**Background**

Technicians who install and repair single-mode fibre need to find breaks, bends and bad splices from one end of a line. They work in street cabinets, plant rooms and vans, often with the instrument in one hand. We need a handheld OTDR (optical time-domain reflectometer) test platform: a battery-powered touchscreen instrument with two exchangeable test modules. The first delivery has one 1310/1550 nm module and one blank.

**Goals**

- Screen diagonal of at least 160 mm, which can also be worked without putting a dirty finger on it.
- Run for 8 hours on a new, full battery at normal use.
- Tell apart two reflections 1.5 m apart.
- A technician changes one module on site with one hand tool, no loose parts, and the other module left in place. A module offered the wrong way round must not reach its contacts.
- Stand upright on a bench, and lie on its back with a test cord plugged in.
- Laid face down on flat ground, the screen stays at least 2 mm clear and the instrument does not switch on.

**Constraints**

- 4,000 instruments a year.
- At most 320 x 170 x 105 mm with both modules, not counting hand straps and stowed accessories; at most 2.5 kg.
- Each hand strap carries 100 N.
- Survives a fall of 0.75 m onto a corner.
- Used at 0 to 40 °C in dusty places, with unused ports kept free of dust. Rain is excluded.
- Fibre inside is nowhere coiled below a 25 mm radius.
- Test port for SC/APC plugs (IEC 61754-4), whose end faces are polished at 8 degrees.
- Also: one RJ45 (IEC 60603-7), two USB type A, a 3.5 mm headset jack, a 5.5 x 2.5 mm barrel socket for a 15 V adapter, and a red-light fault locator for 2.5 mm ferrules.

# The design

**What the brief fixes first**

Three demands shape the instrument: two exchangeable modules within 105 mm of depth, a screen that survives being laid on its face, and an angled optical port that must stay accurate and clean. The load cases are a 100 N pull on a strap and a corner fall from 0.75 m.

**1. Two modules side by side on the back**

Each module is 128 mm wide over its rubber and 40 mm deep. Stacked one behind the other, two would make the instrument about 131 mm deep, so that loses. Side by side at a pitch of 130 mm they match the 258 mm case, and the total depth is about 91 mm.

The module bumpers and the case bumpers reach down to the same level, 76.5 mm below centre. The instrument therefore stands on feet nearly 80 mm apart from front to back.

**2. The stack inside the case**

The 48 mm case is filled from the back:

- battery pack, 16 mm
- foam pads, squeezed to 3.5 mm
- aluminium deck, 1.5 mm
- thermal pad, squeezed to 2.5 mm
- processor and main board
- 7-inch display, foam seal and glass

The pack stores 7.4 V x 10 Ah = 74 Wh. At an estimated 8 W that gives 9.2 hours. It needs 150 x 66 mm of area, which only the middle of the back offers, so its door lies under the modules. Changing a battery means taking the modules off; I accept that because a charge lasts a shift.

The deck closes the battery well and spreads the processor's 1.7 W. There is no fan to draw in dust.

**3. A bay that guides before it connects**

Each module has a 54 x 13 mm nose that enters a window in the rear shell. When the card edge reaches the socket, the nose is already almost 18 mm in. A rib off the nose's centre runs in a groove. Turned round, the rib meets the case and the card stops about 16 mm short of the socket.

The nose has 0.3 mm of play on each side. A card soldered to the measuring board would pass that misfit to its joints. Instead a loose riser card has gold fingers at both ends and floats 0.5 mm each way in a slotted web. Two ears behind the web pull it out with the module. The module stops on the case, with 0.5 mm left between card and socket floor, so the socket takes no blow.

Push latches would leave the user to force 64 contacts home. Two captive M4 screws draw the module in over the last 6 mm. Clips keep them in the lid, and a finned finger well gives a grip for pulling.

**4. Rubber ends that carry the knocks**

The end bumpers are EPDM. At the corners they swell to 12 mm of rubber beside the case, against 4 mm at the waist where the hand goes. Their front stands at 51 mm, and the glass at 47.8 mm, so the glass clears flat ground by about 3 mm. The power button ends at 50.4 mm, below the rubber.

Each bumper hooks over a rib in front and is screwed from behind. The washers seat on plastic collars, so the screws cannot crush the rubber.

**5. Straps on steel pins**

Each strap loops round two 3 mm stainless pins in the corners of the rear shell. With all 100 N on one pin, spread over the 15 mm strap between supports 19.5 mm apart, the bending moment is 50 x 9.75 - 50 x 3.75 = 300 N mm. The stress is 300 / 2.65 = 113 MPa, which the steel carries: even annealed 304 stainless yields only at about 205 MPa. The pins sit in blind holes that the bumpers cover.

**6. The optical port**

A turned brass bulkhead holds the ferrule. One keyway clocks both ferrule and SC adapter, so changing a worn adapter keeps the 8 degree faces aligned.

The dust cap opens sideways by 97 degrees. The same cap turned to open backwards would stand about 7 mm behind the module bumpers, and the instrument could not lie on its back.

Inside, the fibres coil round a hub in a tray. A 0.9 mm fibre pulled tight on it has a radius of 29.8 mm. The shortest laser pulse, 5 ns, covers 5 ns x 0.3 m/ns / (2 x 1.47) = 0.5 m of fibre, which leaves room for the receiver's own response time. The photodiode sits under a shield can, with room for its amplifier, which isn't in the model yet.

**7. Other ports and the stylus**

All other sockets face up: the lower edge stands on the bench, and the ends belong to the hands. Three silicone covers close them, so plugging in the adapter leaves the network and fault-locator ports shut. It does bare the headset jack, and a network cable bares both USB ports, while the brief wants unused ports kept free of dust. Before release the left and right covers, still undivided in the model, must become one lid per socket, whose fit between the close-set USB openings has to be worked out. A stylus with a conductive tip clips to the left strap pad.

**Making it at 4,000 a year**

- **Shells, module cases, battery door, fibre tray:** injection-moulded PC-ABS V0. Moulding asks for even walls, draft and cored bosses, with slides for ports and strap pockets. One module case serves both bays; a bought plug fills the blank's port hole.
- **Port cap and its seat:** moulded polycarbonate.
- **Bumpers and covers:** pressed EPDM and silicone, with shallow hooks and barbs that strip from the tool.
- **Deck and display bracket:** laser-cut 5052 sheet; the bracket is also bent.
- **Bulkhead and stylus ends:** turned brass, plated.
- **Foam, pads and tape:** die-cut.
- **Bought:** glass, display, battery pack, optics, sockets, inserts, pins and most screws.

**Order of assembly**

1. Fit inserts and light pipes to the front shell, then tape, glass, foam, display, bracket and button.
2. Screw in the main board with its sockets and fault locator.
3. Fit inserts, strap pins, deck, pads and covers to the rear shell. Close the case with six M3 screws from behind.
4. Add battery, door, bumpers, straps and strap pads.
5. Build the port into its module, add measuring board and tray, splice and coil the fibres, and close the lid. Push on the module bumpers.
6. Screw in both modules and clip on the stylus.

**Check against the brief**

| Target | Verdict |
|---|---|
| 320 x 170 x 105 mm | Met: 282 x 153 x about 91 mm |
| 2.5 kg | Estimated at 2.0 kg; to be weighed |
| Screen 160 mm | Met: 178 mm |
| Use without a dirty finger | Stylus provided; touch response to be tested |
| 8 hours | Calculated at 9.2 hours with a new pack; to be tested, above all at 0 °C |
| Reflections 1.5 m apart | To be tested |
| Module change | Met: two captive screws, one screwdriver |
| Wrong way round | Met: stops about 16 mm short |
| Stands; lies on its back with a cord | Met: feet nearly 80 mm apart; on its back, the port's axis is 21 mm above the bench and the open cap about 7 mm clear |
| Face down | Met: about 3 mm clear, button below the rubber |
| Strap 100 N | Pins carry 100 N each by calculation; a sideways pull on a tight strap, which can load them more, and the pins' seats, hook-and-loop and seams are to be tested |
| Fall of 0.75 m | To be tested |
| 0 to 40 °C | To be tested; charging in warm rooms is open, see below |
| Dust | Missed with a plug in: its neighbours under the same cover stand open. With no plug in, covers and cap close every port; to be tested |
| Fibre radius 25 mm | Met: 29.8 mm at the tightest |
| Port standards | Met for SC/APC, RJ45 and fault locator by the bought parts. The USB, headset and barrel sockets have only their openings so far, and must be chosen and drawn in before release |
| 4,000 a year | Suits the processes chosen; not costed |

**Weak spots, accepted or still open**

- In use on charge, the inside may run about 20 K above the room, an estimate still to be tested. The pack may only charge up to 45 °C, so charging would pause in rooms above about 25 °C. This is open: the buyer must be asked whether it has to charge in rooms up to 40 °C. If so, it needs a pack rated for warmer charging, or less heat inside.
- The run time has about 15% in hand, which an ageing or cold pack will use up. So 8 hours at 0 °C are not assured: the pack's capacity there must be had from its maker, and the pack enlarged or the 8 W cut if it falls short.
- The port covers keep out dust, not water.
- Only 0.3 mm separates the fibre tray from the lid's finger well. The moulding tolerances must still be summed, and the well made shallower if they can close the gap.

design.py (build123d, millimetres) builds the pieces and their assembly, and ends with product, the parts list, where each made piece names the folder of its shop programs. Its other words: bodies: what moves as one, the first standing still; joins: how the copies of a body hold; joints: a tree, each at 0 in the pose drawn; after: joints that move first; holds_by: the pair that keeps a setting, or hand, or load; loose: taken away before the rest moves; stops: copies that meet at the end of a range; followers: pushed along until they touch; springs: their two ends; cables: drawn only; order: each copy with the way it comes from, and how far; show: about six seconds of the product at work; comes_out: pulls right out; in_place: wound, tied or threaded where it sits; limbs: a latch, tab or flap that bends as part of its piece; yearly: how many are made in a year; spec: the ratings, loads, sizes and flows of such a product; tools: tool points with their payload. Part 1 of 2:

FILE: design.py
"""Handheld OTDR platform: a touchscreen mainframe with two rear bays, one holding an OTDR module and one a blank.

Case pieces are drawn lying on their backs: x to the right, y to the top, z from the bay floor toward the screen.
Covers, the optical port and the stylus are drawn upright.
"""
import functools
import math

from build123d import *


# Case
HIGH = 153  # over the bumpers' lobes
CASE_W, CASE_H, CASE_D, CASE_R = 258, 135, 48, 5
ARCH_X, ARCH_RISE = 102, 3.5  # the top is arched between the bumpers
WALL, RIB, SEAM, LAP = 2.5, 2, 38, 1.5
BEVEL, SIDE_DRAFT, DRAFT, PIN_DRAFT = 10, 1.5, 1, 0.5
PRY_X, PRY = 33, (4, 3, 1)  # two notches in the seam
HOOK_X, HOOK = 116, (2, 88, 0.8)  # the rib that a bumper hooks over
REBATE_X, REBATE = 114, 4  # for the bumpers' rear lips
CASE_SCREWS = [(x, y) for x in (-107.5, 107.5) for y in (-34, 34)] + [(0, -58), (0, 58)]
BUMPER_SCREWS, COLLAR, WASHER = [(122, -22), (122, 22)], (4.8, 1), (3.2, 7, 0.5)  # the washer seats on a collar of the shell
PILOT, BOSS, CLEAR, HEAD_WELL = 2.3, 6, 3.4, 6.4  # for 2.9 and M3 screws
SMALL_PILOT, SMALL_CLEAR = 1.7, 2.5  # for 2.2 screws
M3_INSERT, M4_INSERT = (4, 6), (5, 8)

# Display
GLASS, GLASS_R, GLASS_Z, TAPE_T = (201, 122, 1.5), 2, 46.3, 0.5
BEZEL = (2, 0.5)  # the bevel round the glass: width, depth
VIEW, VIEW_AT = (154, 92.5), (-13, 3.5)
LEDGE_Z, LEDGE_T = GLASS_Z - TAPE_T, 2.2
LCD, LCD_AT, LCD_Z = (165, 104, 5.7), (-13, 1.5), 38.1
FOAM_IN, FOAM_OUT, FOAM_T = (155, 93), (162, 100), 3  # squeezed to 2
BRACKET, BRACKET_T, BRACKET_FLANGE, BRACKET_EARS = (196, 92), 1, 5.5, (224, 48)
BRACKET_SCREWS = [(x, y) for x in (-107.5, 107.5) for y in (-18, 18)]
CABLE_WINDOW, CABLE_Y = (30, 12), -34  # the flat cables of LCD and glass pass bracket and board here
TAIL_AT, TAIL_NOTCH = (22, -GLASS[1] / 2), (10, 0.6)  # the touch sensor's tail leaves at the glass's lower edge
LAMPS = [(-90, -55.5), (-75, -55.5), (90.5, 55.5)]  # on, charge, testing
LAMP_D = 3  # the smallest hole of a steel-rule die

# Main board and its sockets (type A USB, 5.5 barrel, 3.5 jack, RJ45)
PCB_T, BOARD_Z, BOARD_HOLE, CASE_HOLE = 1.6, 30, 3.2, 3.7  # its own screws locate the board, and the case screws only pass it
BOARD_BACK = BOARD_Z - PCB_T
BOARD_W, BOARD_BOTTOM, BOARD_TOP = 249, -63, 61.5
BOARD_SCREWS = [(-59, 57.5), (46, 57.5), (-65, -58.5), (65, -58.5)]
PROCESSOR, PROCESSOR_AT = (19, 19, 2.4), (0, 0)
LOCATOR_X, DC_X, HEADSET_X, RJ45_X, USB_XS, BEEPER_X = -90, -72, -46, 31, (61, 82), -28
ROUND_PORTS = [(LOCATOR_X, 5.5, 12), (DC_X, 6.5, 10.5), (HEADSET_X, 2.5, 8)]  # x, height over the board, hole for the plug's body
SQUARE_PORTS = [(RJ45_X, 6, (13.6, 12.8))] + [(x, 3.8, (17, 9)) for x in USB_XS]
RJ45, SOCKET = (16, 21, 13.5), (48, 7.4, 11)
SOCKET_FLOOR, LOCATOR_SCREW_IN, M2_CLEAR = 3.3, 7.7, 2.2
LOCATOR_SCREW = (LOCATOR_X, BOARD_TOP - LOCATOR_SCREW_IN)
BATTERY_PLUG_AT, LCD_PLUG_AT, TOUCH_PLUG_AT = (-76, 2), (LCD_AT[0], CABLE_Y + 8), (TAIL_AT[0], CABLE_Y + 8)
CABLE_SLOTS = [((24, 3), (LCD_PLUG_AT[0], CABLE_Y)), ((8, 3), (TOUCH_PLUG_AT[0], CABLE_Y))]

# Power button
BUTTON_AT, BUTTON_D, BUTTON_COLLAR, BUTTON_TOP = (-118, -56), 9.4, 11.8, 50.4
SWITCH_H, SWITCH_BODY, SWITCH_TRAVEL, BUTTON_PLAY = 5, 3.5, 0.25, 0.3
BUTTON_ROOF, BUTTON_STROKE = BUTTON_TOP - 1.8, BUTTON_PLAY + SWITCH_TRAVEL
SPRING_D, SPRING_WIRE, SPRING_L, SPRING_FREE = 5.4, 0.4, BUTTON_ROOF - BOARD_Z - SWITCH_BODY, 19

# Battery and deck
PACK, PACK_X, BATTERY_Y = (150, 66, 16), 7.4, -1
WELL, WELL_TOP, LEAD_BAY, SHOULDER = (166, 68), 22, 26, 1.6  # two shoulders keep the pack off its lead
DOOR, DOOR_EAR, DOOR_EAR_X = (188, 72), (12, 90), 11  # the ears lie off centre, so the door fits one way only
DOOR_ENDS, DOOR_EARS = [(x, BATTERY_Y) for x in (-89, 89)], [(DOOR_EAR_X, BATTERY_Y + y) for y in (-39.5, 39.5)]
DOOR_SCREWS = DOOR_ENDS + DOOR_EARS
DECK, DECK_T = (190, 74), 1.5
DECK_ENDS = [(x, BATTERY_Y + y) for x in (-89, 89) for y in (-24, 24)]
DECK_EARS = [(0, BATTERY_Y + y) for y in (-38, 38)]
DECK_SCREWS = DECK_ENDS + DECK_EARS
PACK_PAD, THERMAL_PAD, PAD_R = (15, 40, 5), (18, 18, 3), 2  # squeezed to 3.5 and 2.5
PACK_PADS = [(PACK_X + x, BATTERY_Y) for x in (-55, 55)]

# Port covers
PANEL_Y, PANEL_X = 64.5, (16.5, 98.5)  # the flat lands under the covers
COVER_Z, COVER_D, COVER_PROUD, COVER_SLOPE, COVER_WALL = 35.8, 26, 1.9, 3, 1.8
FLAP_W, FLAP_AJAR = 16, 22
COVERS = {"Locator flap": (-PANEL_X[1], FLAP_W - PANEL_X[1]), "Left cover": (FLAP_W + 0.6 - PANEL_X[1], -PANEL_X[0]), "Right cover": PANEL_X}
HINGE_AT, HINGE_W, HINGE_T, PEG_D, COVER_SWING = 4.8, 1.6, 1, 2.4, 150  # the covers keep dust out and seal nothing
PEGS = [(2.2, 2.1, 0.45), (21.8, 2.7, 0.2)]  # of the strip and of the lid: distance from the front edge, grip, barb
PEG_L, PEG_TIP = 3.7, 1.6  # the tails that draw the strip's pegs through the wall, and are then cut off, are left out
LIFT_LIP = (2.4, 2)  # a fingertip gets under the lid's rear edge

# Bumpers: half the outline from the waist to the top, behind the lobe and through it
PLAIN = [(133, 0), (133, 18), (133, 33), (133, 44), (133, 54), (132.9, 62), (131.6, 67.4), (128.4, 69.8), (125, 70.3), (121.5, 70.3), (112, 70.3), (98, 69.6)]
LOBED = [(133, 0), (133, 18), (133.3, 33), (135.6, 44), (139.4, 55), (141, 64.5), (139.4, 72.2), (133.4, 76.5), (127.4, 75.2), (122.4, 72.4), (112, 70.7), (98, 69.6)]
BUMPER_SPLIT, BUMPER_FRONT = 39.5, 51
RINGS = [(0, 0, 1.5, 0), (3, 0, 0.2, 0), (9, 0, 0, 0), (16, 0, 0, 0), (23, 0.02, 0, 0), (28.5, 0.25, 0, 0), (34, 0.8, 0, 0), (BUMPER_SPLIT, 1, 0, 0),
         (45, 0.85, 0.6, 0.3), (48.8, 0.55, 2.6, 0.9), (50.6, 0.22, 6.5, 0.8), (BUMPER_FRONT, 0, 11, 0)]  # z, share of the lobe, inset, lift at the lobe
LIP = [(ARCH_X, 80), (ARCH_X, 64), (110, 58.5)]  # the inner edge of the front lip
GROOVES, GROOVE_AT, GROOVE_PITCH, GROOVE_LEAN = [8, 5.5, 4.5, 4, 3.5, 3, 2.5, 2], (-126.5, 68.5), 2.1, 14

# Straps: a run lists straights, and bends as (radius of the middle, degrees to the left)
STRAP_PIN, STRAP_Z, STRAP_W, STRAP_T = (124, 62.5), 15.2, 15, 1.5
PIN = (3, 22)  # in a blind hole that the bumper's lip covers
PIN_END = STRAP_Z + PIN[1] / 2
STRAP_START, STRAP_LEG = (140.75, 4), 63.6
STRAP_END = [STRAP_LEG - STRAP_START[1], (7.4, 90), 3.2, (3.8, 90), 4.7, (2.35, -180), 1.6, (8.5, -90), 5.1, (9, -90)]
STRAP_RUN = [*STRAP_END, 2 * STRAP_LEG, *STRAP_END[::-1]]
FASTENER = (STRAP_W, 55, 2)  # hook and loop between each tail and the strap, inside the pad
PAD_L, PAD_T, PAD_START = 111, 2, (146.4, 14)
PAD_RUN = [28, (3.7, -180), 28, (4.75, -180), 32]

# Stylus
STYLUS_AT, STYLUS_D, STYLUS_BORE, BARREL_L = (-153.5, 21, 43.5), 8, 6, 90
NOSE_L, NOSE_D, NOSE_LAND, TIP_D, TIP_L = 11.5, 6.8, 2, 6, 4
SPIGOT_R, SPIGOT_L, TIP_STEM, TIP_SEAT, TIP_WALL = STYLUS_BORE / 2 - 0.05, 6, 4, 6, 0.6
COLLAR_H, EYE_D, EYE_TOP, EYE_AT, EYE_HOLE = 2.3, 4.6, 8.3, 5.8, 2
EYE_PROFILE = [(EYE_D / 2 - 0.4, EYE_TOP), (EYE_D / 2, EYE_TOP - 0.4), (EYE_D / 2, COLLAR_H), (STYLUS_D / 2 - 0.4, COLLAR_H), (STYLUS_D / 2, COLLAR_H - 0.4)]
CLIP_T, CLIP_W, CLIP_RUN = 0.6, 5, [5.4, (2.7, -90), 26, (2.7, 30), 8]  # inside the pad

# Modules
BAY_X = 65
BAYS = [-BAY_X, BAY_X]
MODULE_D, MODULE_W, MODULE_Y, MODULE_WALL, MODULE_SEAM = 40, 120, (-70, 48), 2.2, -31
SKIN = 2.5  # of the module's bumpers, over its front and back
MODULE_FLOOR, MODULE_BACK = -SKIN - MODULE_WALL, SKIN - MODULE_D
RAIL_X, RAIL_TOP, RAIL_R, RAIL_EDGE = (48.5, 64), 69.5, 6, 1.2
RAIL_HOOK_AT, RAIL_HOOK, RAIL_STRETCH = (53, -8), (2, 64, 0.8), 1.2  # a bumper is stretched over the case and hooks on its ribs
LID_SCREWS = [(x, y) for x in (-54, 54) for y in (-60, 38)]
NOSE, NOSE_Y, NOSE_TOP, NOSE_WALL, WINDOW_TOP = (54, 13), -49, 25, 1.8, 14
NOSE_KEY, NOSE_KEY_AT = (2.4, 4), (12, NOSE_Y - NOSE[1] / 2)  # a rib that lets a module in one way only
WEB_Z, WEB_T, FLOAT = 13, 2, 0.5  # a slotted web in the nose guides the riser, which floats in it
GRIP, GRIP_AT, GRIP_FIN = (40, 24, 10), (0, NOSE_Y - 3), 2.5  # a finger well in line with the nose
CAPTIVE_SCREWS, WAVE_WASHER = [(-38, NOSE_Y), (30, 40)], (4.3, 9, 0.5)  # the washer is drawn down flat and locks the screw
CAPTIVE_SEAT, CAPTIVE_GRIP, CAPTIVE_LIFT, CAPTIVE_HEAD = MODULE_SEAM - 2.5, 6, 7, (7.5, 3)
CAPTIVE_Z = CAPTIVE_SEAT - WAVE_WASHER[2]
CAPTIVE_L, CAPTIVE_GROOVE = CAPTIVE_GRIP - CAPTIVE_Z, MODULE_SEAM + CAPTIVE_LIFT - CAPTIVE_Z
CAPTIVE_D, CAPTIVE_BLANK, CAPTIVE_THREAD, RUN_OUT = 4, 3.55, 8, 1.2
CLIP_GROOVE, SLOT = (3.2, 0.65), (1.2, 1.3)

# Inside the OTDR module
OTDR_Z, OTDR_W, OTDR_Y, OTDR_TONGUE = -9, 106, (-41, 31), (58, -57)
OTDR_BACK = OTDR_Z - PCB_T
OTDR_SCREWS = [(-42, 25), (33, 25), (-25, -38), (25, -38)]
RISER_W, RISER_L, RISER_EARS, FINGERS, FINGER_PITCH = 43, 30, (48.6, 6), 32, 1.27
RISER_Z, FINGER_BEVEL = OTDR_Z + SOCKET_FLOOR + 0.3, (20, 1.1)  # degrees, depth
TRAY_AT, TRAY_Z, TRAY_W, TRAY_T, TRAY_H, TRAY_WALL = (0, -7.5), -17.6, 90, 1.6, 7.6, 1.4
COIL_R, HUB_RUN, TRAY_GATE, TRAY_GATE_R = 30.5, 20, (16, 24), 46.5
TRAY_TABS, TAB_W, TAB_T = [(0, 29.4, 2.3), (90, 43.6, -2.8), (135, 48.7, -10.5)], 6, 1.2  # over the fibre: angle, radius of the root, reach
TRAY_POSTS, TRAY_FOOT = [(0, -24), (0, 24)], 3
TRAY_SCREWS = [(TRAY_AT[0] + x, TRAY_AT[1] + y) for x, y in TRAY_POSTS]
LASERS, PHOTODIODE_AT, OPTIC = [(41.5, 10), (48.5, 10)], (-45, -22), (6, 20)
CAN, CAN_AT, CAN_T, CAN_NOTCH = (13, 30, 6.6), (-45, -24.5), 0.3, 5
TUBE, TUBE_X, TUBE_Z = (3, 20), COIL_R + 3.1, TRAY_T + 1.6  # combiner and coupler
SLEEVE, SLEEVE_XS = (2.4, 25), [TUBE_X + 3 + 2.5 * k for k in range(3)]  # over the splices

# Optical port
PORT_X, PORT_Z, PORT_D, PORT_HOLE = -29, -19, 12, 12.1
FLANGE_D, FLANGE_FLATS, FLANGE_T, BULKHEAD_L, RELIEF, RELIEF_D, PORT_PITCH = 18, 14, 2.5, 10, 1.5, 10.8, 0.75
COUNTERBORE, KEYWAY_W, KEYWAY_R, FERRULE_SEAT = (6, 7), 2.5, 3.25, 4  # one keyway clocks both the angled ferrule and the adapter
FERRULE_COLLAR, FERRULE_L, LOCK_WASHER = 1.5, BULKHEAD_L + 3.5, (12.2, 16.5, 0.5)
ADAPTER_SCREWS, ADAPTER_EARS = [(0, -7), (0, 7)], (6, FLANGE_D, 1.5)
SEAT_T, SEAT_PEG, SEAT_PEGS = 1.5, (3, 1), [(-10.5, 0), (10.5, 0)]
CAP, CAP_TOP, CAP_WALL, CAP_SIDE, CAP_ROOF, CAP_RECESS = (26, 23.4), 19.5, 1.5, 2.2, 1.2, (17, 15, 0.8)
CAP_HINGE, CAP_SWING, CAP_PIN, EAR_T = (10.6, 4.2), 97, (2, 22), 2.5  # it opens sideways, between the bumpers, and stays open past centre
CAP_INSIDE, EAR_HOLE, CAP_HOLE = CAP[1] / 2 - CAP_SIDE, CAP_PIN[0] - 0.02, CAP_PIN[0] + 0.2
DETENT_AT, DETENT, BEAD, DETENT_BEND = (-7.4, 11), (3.6, 1.2), (2.7, 0.7), 3  # two beaded arms snap into the cap's sides
DETENT_Y, THUMB_LIP, THUMB_AT, THUMB_Z = CAP_INSIDE - 0.3 - DETENT[1] / 2, (8, 5, 1.5), (-6.5, CAP[1] / 2), 14
SC_BODY, SC_MOUTH = (12.8, 9.3, 13.2), (9.1, 7.5)  # IEC 61754-4

CUT, KEEP = Mode.SUBTRACT, Mode.INTERSECT
UP = (Align.CENTER, Align.CENTER, Align.MIN)
TOP_FACE = Plane.XZ.rotated((0, 0, 180))  # looks out of the top of the case; its x runs to the left


# Features

def rise(plan, z0, z1, draft=0.0, mode=Mode.ADD, on=Plane.XY):
    """Extrudes a sketch from z0 to z1, narrowing by the draft."""
    faces = [on.offset(z0) * (face if z1 > z0 else -face) for face in plan.faces()]
    return extrude(faces, abs(z1 - z0), taper=draft, mode=mode)


def block(size, z0, z1, spots=((0, 0),), r=1.0, draft=DRAFT, mode=Mode.ADD, on=Plane.XY):
    """Rectangular pads or pockets."""
    with BuildSketch() as plan:
        with Locations(*spots):
            RectangleRounded(*size[:2], r) if r else Rectangle(*size[:2])
    return rise(plan.sketch, z0, z1, draft, mode, on)


def post(d, z0, z1, spots=((0, 0),), draft=PIN_DRAFT, mode=Mode.ADD, on=Plane.XY):
    """Round bosses or cored holes."""
    with BuildSketch() as plan:
        with Locations(*spots):
            Circle(d / 2)
    return rise(plan.sketch, z0, z1, draft, mode, on)


def turned(profile):
    """A round piece from its (radius, z) profile."""
    with BuildPart() as piece:
        with BuildSketch(Plane.XZ):
            with BuildLine():
                Polyline(*profile, close=True)
            make_face()
        revolve(axis=Axis.Z)
    return piece.part


def strip(run, thick, wide, start=(0, 0), heading=(0, 1)):
    """A bent strip that follows a run in the xy plane."""
    with BuildPart() as piece:
        with BuildLine() as path:
            spot, way = Vector(start), Vector(heading)
            for step in run:
                edge = JernArc(spot, way, *step) if isinstance(step, tuple) else Line(spot, spot + way * step)
                spot, way = edge @ 1, edge % 1
        with BuildSketch(Plane(start, x_dir=(0, 0, 1), z_dir=heading)):
            Rectangle(wide, thick)
        sweep(path=path.line)
    return piece.part


def both_sides(spots):
    return [(side * x, y) for side in (-1, 1) for x, y in spots]


def in_bays(spots):
    return [(bay + x, y) for bay in BAYS for x, y in spots]


# Mainframe

ARCH_R = (ARCH_X ** 2 + ARCH_RISE ** 2) / (2 * ARCH_RISE)
ARCH_Y = CASE_H / 2 + ARCH_RISE - ARCH_R
STRAP_PINS = both_sides([STRAP_PIN, (STRAP_PIN[0], -STRAP_PIN[1])])
LANDS, LAND_W = both_sides([(sum(PANEL_X) / 2, 0)]), PANEL_X[1] - PANEL_X[0] + 0.6


def outline(inset=0.0):
    """The case at its seam."""
    with BuildSketch() as plan:
        RectangleRounded(CASE_W - 2 * inset, CASE_H - 2 * inset, CASE_R - inset)
        with BuildLine():
            y = CASE_H / 2 - inset
            ThreePointArc((-ARCH_X, y), (0, y + ARCH_RISE), (ARCH_X, y))
            Line((ARCH_X, y), (-ARCH_X, y))
        make_face()
    return plan.sketch


def front_body():
    with BuildPart() as body:
        rise(outline(), SEAM, SEAM + LAP)
        rise(outline(), SEAM + LAP, CASE_D, BEVEL)
    return body.part


def front_room():
    with BuildPart() as room:
        rise(outline(WALL), SEAM, CASE_D - WALL, BEVEL)
        block((GLASS[0] + 4, GLASS[1] + 4), CASE_D, LEDGE_Z - LEDGE_T, r=3, mode=CUT)
        rise(outline(WALL / 2 - 0.1), SEAM, SEAM + LAP + 0.2, BEVEL / 2)
    return room.part


def lcd_room(mode=Mode.ADD):
    return block((LCD[0] + 0.8, LCD[1] + 0.8), LCD_Z, LEDGE_Z, [LCD_AT], r=0.5, mode=mode)


def pry_notches(mode=Mode.ADD):
    return block(PRY, SEAM, SEAM + PRY[2], both_sides([(PRY_X, CASE_H / 2 + ARCH_RISE - 0.2)]), r=0, mode=mode)


def make_front_shell():
    ledge_back, wall_back = LEDGE_Z - LEDGE_T, CASE_D - WALL
    with BuildPart() as shell:
        add(front_body())
        fillet(shell.faces().sort_by(Axis.Z)[-1].edges(), 0.8)
        add(front_room(), mode=CUT)
        block(HOOK, CASE_D, CASE_D + HOOK[2], both_sides([(HOOK_X, 0)]), r=0.8, draft=BEVEL)
        post(BOSS + 2, wall_back, BOARD_Z, CASE_SCREWS)
        post(BOSS + 0.4, ledge_back, BOARD_Z, BOARD_SCREWS)
        post(BOSS - 1, wall_back, LCD_Z, BRACKET_SCREWS)
        block((LCD[0] + 3.8, LCD[1] + 3.8), ledge_back, LCD_Z + 2, [LCD_AT], r=2)  # locates the LCD
        post(M3_INSERT[0], BOARD_Z, BOARD_Z + M3_INSERT[1], CASE_SCREWS, 0, CUT)
        post(CLEAR, BOARD_Z, wall_back + 0.3, CASE_SCREWS, mode=CUT)
        post(PILOT, BOARD_Z, ledge_back, BOARD_SCREWS, mode=CUT)
        post(SMALL_PILOT, LCD_Z, wall_back, BRACKET_SCREWS, mode=CUT)
        block((GLASS[0] + 1.2, GLASS[1] + 1.2), CASE_D, LEDGE_Z, r=GLASS_R + 0.6, mode=CUT)
        block((GLASS[0] + 2 * BEZEL[0], GLASS[1] + 2 * BEZEL[0]), CASE_D, CASE_D - BEZEL[1], r=GLASS_R + BEZEL[0], draft=74, mode=CUT)
        lcd_room(CUT)
        pry_notches(CUT)
        block((TAIL_NOTCH[0], 2), LEDGE_Z, ledge_back, [(TAIL_AT[0], TAIL_AT[1] + 0.5)], r=0.5, mode=CUT)
        post(LAMP_D - 0.08, LEDGE_Z, ledge_back, LAMPS, 0, CUT)
        post(BUTTON_D + 0.5, CASE_D, wall_back, [BUTTON_AT], mode=CUT)
    return shell.part


def corner_planes():
    """At each strap pin, a plane that looks out of the corner."""
    return [Plane((x, y, STRAP_Z), x_dir=(0, 0, 1), z_dir=(math.copysign(1, x), math.copysign(1, y), 0)) for x, y in STRAP_PINS]


def cover_pegs(name, back):
    """A peg near each end of a cover, as (x, distance behind the front edge)."""
    left, right = COVERS[name]
    return [(left + 4, back), (right - 4, back)]


def rear_body():
    with BuildPart() as body:
        rise(outline(), SEAM, 0, SIDE_DRAFT)
        block((40, 200), 0, REBATE, both_sides([(REBATE_X + 20, 0)]), draft=3, mode=CUT)
    return body.part


def rear_room():
    with BuildPart() as room:
        rise(outline(WALL), SEAM, WALL, SIDE_DRAFT)
        block((LAND_W + 2 * RIB + 3, 20), 0, SEAM, [(x, PANEL_Y - RIB + 9) for x, _ in LANDS], r=2.5, draft=SIDE_DRAFT, mode=CUT)
        block((40, 200), 0, REBATE + WALL, both_sides([(REBATE_X - WALL + 20, 0)]), draft=3, mode=CUT)
        with BuildSketch() as corners:
            for x, y in STRAP_PINS:
                with Locations((x, y)):
                    Rectangle(13.6, 26, rotation=math.copysign(45, x * y))
        rise(corners.sketch, 0, PIN_END + 1.5, DRAFT, CUT)
    return room.part

def rear_openings():
    """All that is formed from behind."""
    with BuildPart() as openings:
        block((DOOR[0] + 0.6, DOOR[1] + 0.6), 0, WALL, [(0, BATTERY_Y)], r=4.3)
        block((DOOR_EAR[0] + 0.6, DOOR_EAR[1] + 0.6), 0, WALL, [(DOOR_EAR_X, BATTERY_Y)], r=4.3)
        block((WELL[0] - 2 * PACK_X, WELL[1]), WALL, WELL_TOP, [(PACK_X, BATTERY_Y)], r=2)
        block((WELL[0] / 2, LEAD_BAY), WALL, WELL_TOP, [(-WELL[0] / 4, BATTERY_Y)], r=2)
        cell = (2 * PACK_X - SHOULDER, (WELL[1] - LEAD_BAY) / 2 - SHOULDER)
        block(cell, WALL, WELL_TOP, [((cell[0] - WELL[0]) / 2, BATTERY_Y + side * (WELL[1] - cell[1]) / 2) for side in (-1, 1)], r=2)  # cores out the shoulders
        block((NOSE[0] + 0.6, NOSE[1] + 0.6), 0, WINDOW_TOP, in_bays([(0, NOSE_Y)]), r=2.3, draft=PIN_DRAFT)
        block((NOSE_KEY[0] + 1.2, NOSE_KEY[1] + 0.8), 0, WINDOW_TOP, in_bays([NOSE_KEY_AT]), draft=PIN_DRAFT)
        block((NOSE[0] + 3, NOSE[1] + 3), 0, 1.3, in_bays([(0, NOSE_Y)]), r=3.5, draft=45)  # lead-in
        post(HEAD_WELL + 0.5, 0, BOARD_BACK - 2.4, CASE_SCREWS)
        post(CLEAR, 0, BOARD_BACK, CASE_SCREWS, 0)
        for (d, long), z, spots in ((M4_INSERT, 0, in_bays(CAPTIVE_SCREWS)), (M3_INSERT, WALL, DOOR_SCREWS)):
            post(d, z, z + long, spots, 0)
            post(d - 0.6, z, z + long + 1.5, spots)
        post(PILOT, REBATE - COLLAR[1], REBATE + 9.5, both_sides(BUMPER_SCREWS))
        post(3, WALL, WELL_TOP - 11.5, DECK_ENDS)  # cores out the bosses, under the door
    return openings.part


def side_openings():
    """All that is formed from the top and the bottom: lands, ports, peg and sound holes, strap pockets."""
    inner = PANEL_Y - 4
    with BuildPart() as openings:
        block((LAND_W + 2, 2 * COVER_Z + 2.2), PANEL_Y + 30, PANEL_Y, LANDS, r=1.5, draft=2, on=TOP_FACE)
        for x, high, d in ROUND_PORTS:
            post(d, PANEL_Y, inner, [(-x, BOARD_BACK - high)], DRAFT, on=TOP_FACE)
        for x, high, size in SQUARE_PORTS:
            block(size, PANEL_Y, inner, [(-x, BOARD_BACK - high)], r=0.8, on=TOP_FACE)
        post(PEG_D, PANEL_Y, inner, [(-x, COVER_Z - y) for name in COVERS for back, _, _ in PEGS for x, y in cover_pegs(name, back)], 0, on=TOP_FACE)
        block((1.8, 5), PANEL_Y, inner, [(3.6 * k - BEEPER_X, BOARD_BACK - 6) for k in (-1, 0, 1)], r=0.8, on=TOP_FACE)  # sound slots under the left cover
        for plane in corner_planes():
            block((STRAP_W + 5, 90), 45, -4.2, draft=2, on=plane)
    return openings.part


def pin_holes(mode=Mode.ADD):
    return post(PIN[0] - 0.03, -30, PIN_END, STRAP_PINS, 0, mode)


def make_rear_shell():
    with BuildPart() as shell:
        add(rear_body())
        fillet(shell.faces().sort_by(Axis.Z)[0].edges().filter_by(lambda edge: abs(edge.center().Y) > 60), 1.5)
        add(rear_room(), mode=CUT)
        with BuildPart():  # the tongue of the lapped seam
            rise(outline(WALL / 2 + 0.15), SEAM, SEAM + LAP, BEVEL / 2)
            rise(outline(WALL), SEAM + LAP, SEAM, 0, CUT)
        block((DOOR[0] + 5, DOOR[1] + 7), WALL, WALL + 2.2, [(0, BATTERY_Y)], r=6.5)
        block((DOOR_EAR[0] + 5, DOOR_EAR[1] + 5), WALL, WALL + 2.2, [(DOOR_EAR_X, BATTERY_Y)], r=6.5)
        block((WELL[0] + 2 * RIB, WELL[1] + 2 * RIB), WALL, WELL_TOP, [(0, BATTERY_Y)], r=4)
        block((NOSE[0] + 4.6, NOSE[1] + 4.6), WALL, WINDOW_TOP, in_bays([(0, NOSE_Y)]), r=4.3, draft=PIN_DRAFT)
        block((NOSE_KEY[0] + 5, NOSE_KEY[1] + 4.6), WALL, WINDOW_TOP, in_bays([NOSE_KEY_AT]), r=2.5, draft=PIN_DRAFT)
        post(HEAD_WELL + 4.2, WALL, BOARD_BACK, CASE_SCREWS)
        post(4, PIN_END + 1, BOARD_BACK, [(BUTTON_AT[0] - 3.5, BUTTON_AT[1] - 3.5)])  # props the board under the power switch
        block((RIB, 4), WALL, BOARD_BACK - 1, [(0, -CASE_H / 2 + 3.7)], r=0, draft=PIN_DRAFT)  # ties the lower boss to the wall
        post(10, WALL, 11.5, in_bays(CAPTIVE_SCREWS))
        block((RIB, 3), WALL, 10.5, [(CAPTIVE_SCREWS[1][0] - BAY_X, BATTERY_Y + WELL[1] / 2 + RIB)], r=0)  # ties a boss to the well
        block((9.5, 8), WALL, WALL + 9.5, [(math.copysign(abs(x) - 0.75, x), y) for x, y in DOOR_ENDS], r=3)
        post(9, WALL, WALL + 9.5, DOOR_EARS)
        block((8, BOSS), WALL, WELL_TOP, [(math.copysign(abs(x) - 1.2, x), y) for x, y in DECK_ENDS], r=2.5, draft=PIN_DRAFT)
        post(BOSS + 0.5, WALL, WELL_TOP, DECK_EARS)
        block((8, BOSS), REBATE + WALL, REBATE + 11.5, both_sides([(x + 1, y) for x, y in BUMPER_SCREWS]), r=2.5, draft=PIN_DRAFT)
        post(COLLAR[0], REBATE, REBATE - COLLAR[1], both_sides(BUMPER_SCREWS))
        post(PILOT, WELL_TOP, WELL_TOP - 9.5, DECK_ENDS, mode=CUT)
        post(PILOT, WELL_TOP, 2 * WALL, DECK_EARS, mode=CUT)
        pin_holes(CUT)
        add(rear_openings(), mode=CUT)
        add(side_openings(), mode=CUT)
    return shell.part


def bumper_pocket():
    """The room for the right end of the case."""
    with BuildPart() as pocket:
        add(rear_body())
        add(front_body())
        block((HOOK[0] + 0.2, HOOK[1] + 1), CASE_D, CASE_D + HOOK[2] + 0.1, [(HOOK_X, 0)], r=0.8, draft=BEVEL)
        with BuildSketch(Plane.XZ):
            with BuildLine():
                Polyline((80, -5), (REBATE_X + 0.2, -5), (REBATE_X + 0.2, REBATE), (ARCH_X, COVER_Z), (ARCH_X, 60), (80, 60), close=True)
            make_face()
        extrude(amount=90, both=True)
        with BuildSketch() as window:
            with BuildLine():
                edge = [(x + 2.5, y + 1.5) for x, y in LIP[1:]]
                Polyline((80, 0), (80, edge[0][1]), (ARCH_X - 6, edge[0][1] + 5.5), *edge[1:], (edge[1][0], 0))
                mirror(about=Plane.XZ)
            make_face()
            fillet(window.vertices().group_by(Axis.X)[-1].filter_by(lambda corner: abs(corner.Y) > 1), 7)
        rise(window.sketch, CASE_D + 7, CASE_D - 0.5, 20)
    return pocket.part


def strap_slots():
    x, y = STRAP_PIN
    with BuildPart() as slots:
        for side in (-1, 1):
            block((8.6, STRAP_W + 1.5), side * (y + 40), side * y, [(-x - 0.2, STRAP_Z)], draft=0, on=TOP_FACE)
    return slots.part


@functools.cache
def bumper_body():
    """The outside of the right bumper, lofted from its back to its face."""
    rings = []
    for z, share, inset, lift in RINGS:
        half = []
        for plain, lobed in zip(map(Vector, PLAIN), map(Vector, LOBED)):
            spot, bulge = plain + (lobed - plain) * share, (lobed - plain).length / 9
            half.append(Vector(spot.X - inset * (spot.X - PLAIN[-1][0]) / 35, spot.Y * (1 - inset / 70), z + lift * bulge))
        spots = [Vector(p.X, -p.Y, p.Z) for p in half[:0:-1]] + half
        steps = [0, *[math.dist(a, b) for a, b in zip(LOBED, LOBED[1:])]]
        along = [sum(steps[:k + 1]) for k in range(len(steps))]
        curve = Edge.make_spline(spots, parameters=[-s for s in along[:0:-1]] + along)
        rings.append(Wire([curve, Edge.make_line(spots[-1], spots[0])]))
    return Solid.make_loft(rings)


def make_right_bumper():
    with BuildPart() as bumper:
        add(bumper_body())
        add(bumper_pocket(), mode=CUT)
        add(strap_slots(), mode=CUT)
        post(WASHER[1] + 0.4, -1, REBATE - 1.2 * COLLAR[1], BUMPER_SCREWS, 0, CUT)
        post(COLLAR[0] + 0.1, 0, REBATE + 1, BUMPER_SCREWS, 0, CUT)
    return bumper.part


def make_left_bumper():
    with BuildPart() as bumper:
        add(make_right_bumper().mirror(Plane.YZ))
        post(BUTTON_D + 1, CASE_D - 1, CASE_D + 8, [BUTTON_AT], 0, CUT)
        for k, length in enumerate(GROOVES):
            with BuildSketch(Plane((GROOVE_AT[0] + k * GROOVE_PITCH, GROOVE_AT[1], CASE_D + 0.2 - 0.25 * k)).rotated((-20, 0, GROOVE_LEAN))):
                RectangleRounded(1.1, length, 0.5, align=(Align.CENTER, Align.MAX))
            extrude(amount=8, dir=(0, 0, 1), mode=CUT)
    return bumper.part


def under_arch(proud):
    """Keeps what lies under the arch of the case, raised by proud."""
    with BuildSketch() as plan:
        with BuildLine():
            y = CASE_H / 2 + proud - PANEL_Y
            ThreePointArc((-ARCH_X, y), (0, y + ARCH_RISE), (ARCH_X, y))
            Polyline((ARCH_X, y), (ARCH_X, -5), (-ARCH_X, -5), (-ARCH_X, y))
        make_face()
    return rise(plan.sketch, -40, 5, mode=KEEP, on=Plane.XZ.rotated((-COVER_SLOPE, 0, 0)))


def hinge_groove(name):
    left, right = COVERS[name]
    with BuildPart() as groove:
        block((right - left + 2, HINGE_W), 0, 12, [((left + right) / 2, HINGE_AT)], r=0, draft=0)
        under_arch(COVER_PROUD - HINGE_T)
    return groove.part


def lift_notch(name, mode=Mode.ADD):
    left, right = COVERS[name]
    return block((min(right - left - 5, 30), 2 * LIFT_LIP[0]), 0, LIFT_LIP[1], [((left + right) / 2, COVER_D)], mode=mode)


def make_cover(name):
    """A fixed strip and a lid, joined by a web. z = 0 is the land, y runs back from the front edge."""
    left, right = COVERS[name]
    middle = (left + right) / 2
    with BuildPart() as cover:
        block((right - left, COVER_D), 0, 12, [(middle, COVER_D / 2)], r=1.8, draft=2)
        under_arch(COVER_PROUD)
        fillet(cover.faces().sort_by(Axis.Z)[-1].edges(), 1.2)
        with BuildPart(mode=CUT):
            block((right - left - 2 * COVER_WALL - 0.4, COVER_D - 14), 0, 12, [(middle, COVER_D / 2 + 1)])
            under_arch(COVER_PROUD - COVER_WALL)
        add(hinge_groove(name), mode=CUT)
        lift_notch(name, CUT)
        for back, grip, barb in PEGS:
            with Locations(*cover_pegs(name, back)):
                add(turned([(0, 0), (PEG_D / 2, 0), (PEG_D / 2, -grip), (PEG_D / 2 + barb, -grip - 0.2), (PEG_TIP / 2, -PEG_L), (0, -PEG_L)]))
    return cover.part


def cover_hinge(name):
    drop = PANEL_Y + HINGE_T - COVER_PROUD + HINGE_AT * math.tan(math.radians(COVER_SLOPE))
    ends = [Vector(x, HINGE_AT, ARCH_Y + math.sqrt(ARCH_R ** 2 - x * x) - drop) for x in COVERS[name]]
    return Axis(ends[0], ends[1] - ends[0])


def make_locator_flap():
    """A short cover whose lid stands ajar."""
    shut, hinge = make_cover("Locator flap"), cover_hinge("Locator flap")
    with BuildPart() as flap:
        add(shut.split(Plane.XZ.offset(HINGE_W / 2 - HINGE_AT + 0.05), Keep.TOP))
        add(shut.split(Plane.XZ.offset(-HINGE_W / 2 - HINGE_AT - 0.05), Keep.BOTTOM).rotate(hinge, FLAP_AJAR))
        web = Plane(hinge.position, x_dir=hinge.direction, y_dir=(0, 1, 0)).rotated((FLAP_AJAR / 2, 0, 0))
        block((FLAP_W - 2, HINGE_W + 1.4), 0, HINGE_T - 0.1, [(FLAP_W / 2, 0)], r=0, draft=0, on=web)
    return flap.part


def make_power_button():
    back = CASE_D - WALL
    with BuildPart() as button:
        post(BUTTON_COLLAR, back - 1.4, back, draft=0)
        post(BUTTON_D, back, BUTTON_TOP - 0.5)
        post(7, BUTTON_TOP - 0.5, BUTTON_TOP, draft=30)
        post(BUTTON_D - 2.6, back - 1.4, BUTTON_ROOF, mode=CUT)
        post(3, BUTTON_ROOF, BOARD_Z + SWITCH_H + BUTTON_PLAY)
    return button.part


def make_ring(bore, outside, high):
    """Washers, and the button's spring as fitted."""
    return turned([(bore / 2, 0), (outside / 2, 0), (outside / 2, high), (bore / 2, high)])


def make_glass_tape():
    with BuildPart() as tape:
        with BuildSketch():
            RectangleRounded(*GLASS[:2], GLASS_R)
            with Locations(VIEW_AT):
                RectangleRounded(*VIEW, 0.5, mode=CUT)
            with Locations(*LAMPS):
                Circle(LAMP_D / 2, mode=CUT)
            with Locations(TAIL_AT):
                RectangleRounded(TAIL_NOTCH[0], 2 * TAIL_NOTCH[1], 0.5, mode=CUT)
        extrude(amount=TAPE_T)
    return tape.part


def make_lcd_foam():
    with BuildPart() as foam:
        with BuildSketch():
            RectangleRounded(*FOAM_OUT, 2)
            RectangleRounded(*FOAM_IN, 0.5, mode=CUT)
        extrude(amount=FOAM_T)
    return foam.part


def bracket_plan(reach):
    """The bracket's face, with its flanges laid out to reach."""
    with BuildSketch() as plan:
        Rectangle(BRACKET[0], 2 * reach)
        RectangleRounded(*BRACKET_EARS, 3)
        with Locations((LCD_AT[0], CABLE_Y + 2)):
            RectangleRounded(*CABLE_WINDOW, 3, mode=CUT)
        with Locations(*BRACKET_SCREWS):
            Circle(SMALL_CLEAR / 2 + 0.15, mode=CUT)
    return plan.sketch


def flange(thick, high, long):
    """A flange that turns from +y to +z at the origin, on the underside of the sheet, with an inner radius of one thickness."""
    return Plane.YZ * strip([(1.5 * thick, 90), high - 2 * thick], thick, long, (0, thick / 2), (1, 0))


def make_lcd_bracket():
    flat = BRACKET[1] / 2 - 2 * BRACKET_T
    with BuildPart() as bracket:
        rise(bracket_plan(flat), 0, -BRACKET_T)
        with Locations(Location((0, flat), (0, 180, 0)), Location((0, -flat), (180, 0, 0))):
            add(flange(BRACKET_T, BRACKET_FLANGE, BRACKET[0]))
    return bracket.part


def deck_plan():
    with BuildSketch() as plan:
        with Locations((0, BATTERY_Y)):
            RectangleRounded(*DECK, 5)
        with Locations(*DECK_EARS):
            RectangleRounded(14, 9, 3)
        with Locations(BATTERY_PLUG_AT):
            RectangleRounded(12, 22, 2, mode=CUT)
        with Locations(*DECK_SCREWS):
            Circle(CLEAR / 2, mode=CUT)
    return plan.sketch


def make_deck():
    with BuildPart() as deck:
        rise(deck_plan(), 0, DECK_T)
    return deck.part


def make_battery_door():
    with BuildPart() as door:
        block(DOOR, 0, WALL, [(0, BATTERY_Y)], r=4)
        block(DOOR_EAR, 0, WALL, [(DOOR_EAR_X, BATTERY_Y)], r=4)
        with Locations(*[Location(spot, (180, 0, 0)) for spot in DOOR_SCREWS]):
            CounterSinkHole(CLEAR / 2, 3.45, 10, 90)
    return door.part


def make_slab(size, r=1.0):
    """Pads as cut, before they are squeezed; glass, LCD, pack, processor and the straps' fasteners."""
    with BuildPart() as slab:
        block(size, 0, size[2], r=r, draft=0)
    return slab.part


def flipped(spots):
    """Places on a piece that is drawn face up and fitted face down."""
    return [(x, -y) for x, y in spots]


def make_main_board():
    with BuildPart() as board:
        block((BOARD_W, BOARD_TOP - BOARD_BOTTOM), 0, PCB_T, flipped([(0, (BOARD_TOP + BOARD_BOTTOM) / 2)]), r=2, draft=0)
        for size in ((10, 3.6), (4.6, 6.4)):  # for the headset jack's collar and nose
            block(size, 0, PCB_T, flipped([(HEADSET_X, BOARD_TOP)]), r=0.5, draft=0, mode=CUT)
        for size, spot in CABLE_SLOTS:
            block(size, 0, PCB_T, flipped([spot]), draft=0, mode=CUT)
        post(M2_CLEAR, 0, PCB_T, flipped([LOCATOR_SCREW]), 0, CUT)
        post(BOARD_HOLE, 0, PCB_T, flipped(BOARD_SCREWS), 0, CUT)
        post(CASE_HOLE, 0, PCB_T, flipped(CASE_SCREWS), 0, CUT)
        post(3.25, 0, PCB_T, flipped([(RJ45_X + x, BOARD_TOP - 10.9) for x in (-5.7, 5.7)]), 0, CUT)  # for the RJ45 jack's pegs and shield
        post(1.7, 0, PCB_T, flipped([(RJ45_X + x, BOARD_TOP - 14) for x in (-7.75, 7.75)]), 0, CUT)
    return board.part


def make_strap():
    return strip(STRAP_RUN, STRAP_T, STRAP_W, STRAP_START)


def make_strap_pad():
    return strip(PAD_RUN, PAD_T, PAD_L, PAD_START, (0, -1))


# Stylus, with z = 0 at the lower end of each shoulder

def make_stylus_barrel():
    with BuildPart() as barrel:
        Cylinder(STYLUS_D / 2, BARREL_L, align=UP)
        Hole(STYLUS_BORE / 2)
    return barrel.part


def make_stylus_nose():
    with BuildPart() as nose:
        add(turned([(0, -NOSE_L), (NOSE_D / 2, -NOSE_L), (STYLUS_D / 2, -NOSE_LAND), (STYLUS_D / 2, 0), (SPIGOT_R, 0), (SPIGOT_R, SPIGOT_L), (0, SPIGOT_L)]))
        post(TIP_STEM, -NOSE_L, TIP_SEAT - NOSE_L, draft=0, mode=CUT)
        chamfer(nose.edges().sort_by(Axis.Z)[-1], 0.3)
    return nose.part

def make_stylus_end():
    with BuildPart() as end:
        add(turned([(0, EYE_TOP), *EYE_PROFILE, (STYLUS_D / 2, 0), (SPIGOT_R, 0), (SPIGOT_R, -SPIGOT_L), (0, -SPIGOT_L)]))
        chamfer(end.edges().sort_by(Axis.Z)[0], 0.3)
        post(EYE_HOLE, -5, 5, [(0, EYE_AT)], 0, CUT, Plane.XZ)
    return end.part


def tip_body(inset=0.0):
    with BuildPart() as body:
        post(TIP_D - 2 * inset, -inset, inset - TIP_L, draft=0)
        fillet(body.edges().sort_by(Axis.Z)[0], TIP_D / 2 - 0.2 - inset)
        post(TIP_STEM + 0.4 - 2 * inset, -inset, TIP_SEAT - 1, draft=0)
    return body.part


def make_stylus_tip():
    """A thin dome, which flattens on the glass to the size of a fingertip's touch."""
    with BuildPart() as tip:
        add(tip_body())
        add(tip_body(TIP_WALL), mode=CUT)
    return tip.part


def make_stylus_clip():
    with BuildPart() as clip:
        add(Plane.XZ * strip(CLIP_RUN, CLIP_T, CLIP_W, (0, CLIP_T / 2), (1, 0)))
        Cylinder(STYLUS_D / 2, CLIP_T, align=UP)
        post(STYLUS_BORE, 0, CLIP_T, draft=0, mode=CUT)
    return clip.part


# Modules

MODULE_H, MODULE_AT = MODULE_Y[1] - MODULE_Y[0], (0, sum(MODULE_Y) / 2)
PORT_Y = MODULE_Y[1] - (PORT_Z - MODULE_SEAM) * math.tan(math.radians(DRAFT))


def module_half(z, inset=0.0, mode=Mode.ADD):
    """The case from its seam to z."""
    return block((MODULE_W - 2 * inset, MODULE_H - 2 * inset), MODULE_SEAM, z, [MODULE_AT], r=5 - inset, mode=mode)


def nose_room(mode=Mode.ADD):
    """Behind the web, and its slot."""
    return [block((NOSE[0] - 2 * NOSE_WALL, NOSE[1] - 2 * NOSE_WALL), MODULE_FLOOR, WEB_Z, [(0, NOSE_Y)], r=0.6, draft=PIN_DRAFT, mode=mode),
            block((RISER_W + 2 * FLOAT, PCB_T + 2 * FLOAT), WEB_Z, WEB_Z + WEB_T, [(0, NOSE_Y)], r=0.3, draft=0, mode=mode)]


def port_holes(mode=Mode.ADD):
    """For the bulkhead, and blind for the pegs of the cap's seat."""
    return [post(PORT_HOLE, MODULE_Y[1] + 30, MODULE_Y[1] - 4, [(-PORT_X, PORT_Z)], 0, mode, TOP_FACE),
            post(SEAT_PEG[0] + 0.1, MODULE_Y[1] + 30, PORT_Y - SEAT_PEG[1] - 0.1, [(x - PORT_X, PORT_Z) for x, _ in SEAT_PEGS], 0, mode, TOP_FACE)]


def make_module_base():
    with BuildPart() as base:
        module_half(-SKIN)
        fillet(base.faces().sort_by(Axis.Z)[-1].edges(), 2)
        block(RAIL_HOOK, -SKIN, RAIL_HOOK[2] - SKIN, both_sides([RAIL_HOOK_AT]), r=0.8, draft=BEVEL)
        block((1.6, MODULE_H - 10), -SKIN, 0, both_sides([(46, MODULE_AT[1])]), r=0.6)  # runners that stop on the bay floor
        post(9, -SKIN, 0, CAPTIVE_SCREWS)
        block(NOSE, -SKIN, NOSE_TOP - 1, [(0, NOSE_Y)], r=2, draft=PIN_DRAFT)
        block((NOSE[0] - 0.46, NOSE[1] - 0.46), NOSE_TOP - 1, NOSE_TOP, [(0, NOSE_Y)], r=1.8, draft=35)
        block(NOSE_KEY, -SKIN, NOSE_TOP - 1.5, [NOSE_KEY_AT], r=0.8, draft=PIN_DRAFT)
        module_half(MODULE_FLOOR, MODULE_WALL, CUT)
        post(11.4, MODULE_FLOOR, MODULE_SEAM, CAPTIVE_SCREWS)
        block((9, 4), MODULE_FLOOR, MODULE_SEAM, [(CAPTIVE_SCREWS[1][0], MODULE_Y[1] - 3.5)], r=0, draft=PIN_DRAFT)  # ties the upper boss to the wall
        post(BOSS - 1, MODULE_FLOOR, OTDR_Z, OTDR_SCREWS + TRAY_SCREWS)
        block((7.5, BOSS + 0.5), MODULE_FLOOR, MODULE_SEAM, [(math.copysign(abs(x) + 0.7, x), y) for x, y in LID_SCREWS], r=2.5, draft=PIN_DRAFT)
        with BuildPart(mode=CUT):  # the rebate of the lapped seam
            module_half(MODULE_SEAM + LAP + 0.2, MODULE_WALL / 2 - 0.1)
            module_half(MODULE_SEAM + LAP + 0.2, MODULE_WALL + 0.2, CUT)
        post(8, MODULE_SEAM, MODULE_FLOOR, CAPTIVE_SCREWS, mode=CUT)
        post(CAPTIVE_D + 0.7, MODULE_FLOOR, 0, CAPTIVE_SCREWS, mode=CUT)
        post(SMALL_PILOT, OTDR_Z, -SKIN - 1, OTDR_SCREWS + TRAY_SCREWS, mode=CUT)
        post(PILOT, MODULE_SEAM, MODULE_SEAM + 9, LID_SCREWS, mode=CUT)
        post(3.6, -SKIN, MODULE_SEAM + 11, LID_SCREWS, mode=CUT)  # cores out the bosses, under the bumpers
        nose_room(CUT)
        block((SOCKET[0] + 1.9, SOCKET[1] + 1.5), NOSE_TOP, WEB_Z + WEB_T, [(0, NOSE_Y)], r=0.6, draft=PIN_DRAFT, mode=CUT)  # goes over the bay's socket
        port_holes(CUT)
    return base.part


def lid_wells(mode=Mode.ADD):
    return [post(WAVE_WASHER[1] + 0.5, MODULE_BACK, CAPTIVE_SEAT, CAPTIVE_SCREWS, mode=mode), post(HEAD_WELL, MODULE_BACK, CAPTIVE_SEAT, LID_SCREWS, mode=mode)]


def finger_well(mode=Mode.ADD):
    return block(GRIP, MODULE_BACK, MODULE_BACK + GRIP[2], [GRIP_AT], r=5, mode=mode)


def make_module_lid():
    inner = MODULE_BACK + MODULE_WALL
    with BuildPart() as lid:
        module_half(MODULE_BACK)
        fillet(lid.faces().sort_by(Axis.Z)[0].edges(), 2)
        block(RAIL_HOOK, MODULE_BACK, MODULE_BACK - RAIL_HOOK[2], both_sides([RAIL_HOOK_AT]), r=0.8, draft=BEVEL)
        module_half(inner, MODULE_WALL, CUT)
        with BuildPart():  # the tongue of the lapped seam
            module_half(MODULE_SEAM + LAP, MODULE_WALL / 2 + 0.1)
            module_half(MODULE_SEAM + LAP, MODULE_WALL, CUT)
        post(12.8, inner, MODULE_SEAM, CAPTIVE_SCREWS)
        post(10, inner, MODULE_SEAM, LID_SCREWS)
        block((GRIP[0] + 2 * RIB, GRIP[1] + 2 * RIB), inner, MODULE_BACK + GRIP[2] + RIB, [GRIP_AT], r=5 + RIB)
        finger_well(CUT)
        block((GRIP_FIN, GRIP[1] + 1), MODULE_BACK + GRIP[2], MODULE_BACK, [GRIP_AT], r=0, draft=PIN_DRAFT)  # pinched to pull the module
        lid_wells(CUT)
        post(CAPTIVE_D + 0.5, MODULE_SEAM, CAPTIVE_SEAT, CAPTIVE_SCREWS, 0, CUT)
        post(CLEAR, MODULE_SEAM, CAPTIVE_SEAT, LID_SCREWS, 0, CUT)
    return lid.part


def make_module_bumper():
    """The right one, unstretched, alike in front and behind; turned over it is the left one."""
    with BuildPart() as rail:
        with Locations((RAIL_X[0], -HIGH / 2)):
            Box(RAIL_X[1] - RAIL_X[0], HIGH / 2 + RAIL_TOP, MODULE_D, align=(Align.MIN, Align.MIN, Align.CENTER))
        fillet(rail.edges().filter_by(Axis.Z).group_by(Axis.X)[-1], RAIL_R)
        fillet(rail.edges().filter_by(lambda edge: abs(edge.center().Z) > MODULE_D / 2 - 0.1), RAIL_EDGE)
        block((MODULE_W, MODULE_H - RAIL_STRETCH), SKIN - MODULE_D / 2, MODULE_D / 2 - SKIN, [MODULE_AT], r=5, draft=0, mode=CUT)
        reach = MODULE_D / 2 - SKIN + RAIL_HOOK[2] + 0.1
        block((RAIL_HOOK[0] + 0.2, RAIL_HOOK[1] + 1), -reach, reach, [RAIL_HOOK_AT], r=0.8, draft=0, mode=CUT)
    return rail.part


def make_captive_screw():
    """M4, with a groove for the clip that keeps it in the lid."""
    head, shank, blank, start = CAPTIVE_HEAD[0] / 2, CAPTIVE_D / 2, CAPTIVE_BLANK / 2, CAPTIVE_THREAD - CAPTIVE_L
    root, upper, lower = CLIP_GROOVE[0] / 2, -CAPTIVE_GROOVE, -CAPTIVE_GROOVE - CLIP_GROOVE[1]
    with BuildPart() as screw:
        add(turned([(0, CAPTIVE_HEAD[1]), (head - 0.5, CAPTIVE_HEAD[1]), (head, CAPTIVE_HEAD[1] - 0.5), (head, 0), (shank, 0),
                    (shank, upper), (root, upper), (root, lower), (shank, lower),
                    (shank, start + RUN_OUT + 0.5), (blank, start + RUN_OUT), (blank, start), (shank, start), (shank, -CAPTIVE_L), (0, -CAPTIVE_L)]))
        block((10, SLOT[0]), CAPTIVE_HEAD[1], CAPTIVE_HEAD[1] - SLOT[1], r=0, draft=0, mode=CUT)
    return screw.part


def otdr_plan():
    with BuildSketch() as plan:
        with Locations((0, -sum(OTDR_Y) / 2)):
            Rectangle(OTDR_W, OTDR_Y[1] - OTDR_Y[0])
        Rectangle(OTDR_TONGUE[0], -OTDR_TONGUE[1], align=(Align.CENTER, Align.MIN))
        fillet(plan.vertices(), 2)
    return plan.sketch


def make_otdr_board():
    with BuildPart() as board:
        rise(otdr_plan(), 0, PCB_T)
        post(SMALL_CLEAR, 0, PCB_T, flipped(OTDR_SCREWS + TRAY_SCREWS), 0, CUT)
    return board.part


def riser_plan():
    """Fingers at both ends; y = 0 stands in the measuring board's socket. The ears lie behind the nose's web, which draws the card out of the bay."""
    with BuildSketch() as plan:
        Rectangle(RISER_W, RISER_L, align=(Align.CENTER, Align.MIN))
        chamfer(plan.vertices(), 0.7)
        with Locations((0, WEB_Z - 0.3 - RISER_Z)):
            Rectangle(*RISER_EARS, align=(Align.CENTER, Align.MAX))
        fillet(plan.vertices().filter_by_position(Axis.Y, 1, RISER_L - 1), 0.5)
    return plan.sketch


def make_riser_card():
    with BuildPart() as card:
        rise(riser_plan(), 0, PCB_T)
        for end in (0, -1):
            tip = card.faces().sort_by(Axis.Y)[end]
            chamfer(tip.edges().filter_by(Axis.X), FINGER_BEVEL[1] * math.tan(math.radians(FINGER_BEVEL[0])), FINGER_BEVEL[1], reference=tip)
    return card.part


def hub(radius):
    with BuildSketch() as plan:
        SlotCenterToCenter(HUB_RUN, 2 * radius, rotation=90)
    return plan.sketch


def tray_tabs(rooted, more=0.0):
    """The tabs, rooted so deep in their walls; with more, the windows under them."""
    with BuildSketch() as plan:
        for angle, root, reach in TRAY_TABS:
            with PolarLocations(root + (reach + math.copysign(1, reach) * (more - rooted)) / 2, 2, angle):
                Rectangle(abs(reach) + rooted + more, TAB_W + 2 * more)
    return plan.sketch


def tab_windows(mode=Mode.ADD):
    return rise(tray_tabs(0.2, 0.3), 0, TRAY_H - TAB_T, DRAFT, mode)


def tray_wells(mode=Mode.ADD):
    return post(HEAD_WELL + 0.4, TRAY_T, TRAY_Z - OTDR_BACK + TRAY_FOOT, TRAY_POSTS, DRAFT, mode)


def make_fibre_tray():
    """z = 0 is the underside of the floor. Hub and wall keep the fibre to its least radius, and tabs keep it in."""
    legs, corner, inside = TRAY_Z - OTDR_BACK, (TRAY_W - SLEEVE[1]) / 2, TRAY_W - 2 * TRAY_WALL
    with BuildPart() as tray:
        block((TRAY_W, TRAY_W), 0, TRAY_H, r=corner)
        block((inside, inside), TRAY_H, TRAY_T, r=corner - TRAY_WALL, mode=CUT)
        with BuildSketch() as gates:
            with PolarLocations(TRAY_GATE_R, 2, 45):
                RectangleRounded(*TRAY_GATE, 2)
        rise(gates.sketch, TRAY_H, 0, DRAFT, CUT)
        rise(hub(COIL_R - 1), TRAY_T, TRAY_H, DRAFT)
        rise(hub(COIL_R - 1 - TRAY_WALL), TRAY_H, TRAY_T, DRAFT, CUT)
        block((12, TUBE[1] - 4), TRAY_T, TUBE_Z - 0.7, both_sides([(TUBE_X + 4.5, 0)]), r=0)  # saddles of combiner, coupler and splices
        for (d, _), xs in ((TUBE, [TUBE_X]), (SLEEVE, SLEEVE_XS)):
            post(d + 0.06, -TUBE[1] / 2, TUBE[1] / 2, both_sides([(x, TUBE_Z) for x in xs]), 0, CUT, Plane.XZ)
        tab_windows(CUT)
        rise(tray_tabs(0.7), TRAY_H - TAB_T, TRAY_H)
        post(HEAD_WELL + 3.4, 0, legs, TRAY_POSTS, DRAFT)
        tray_wells(CUT)
        post(SMALL_CLEAR, legs, legs + TRAY_FOOT, TRAY_POSTS, 0, CUT)
    return tray.part
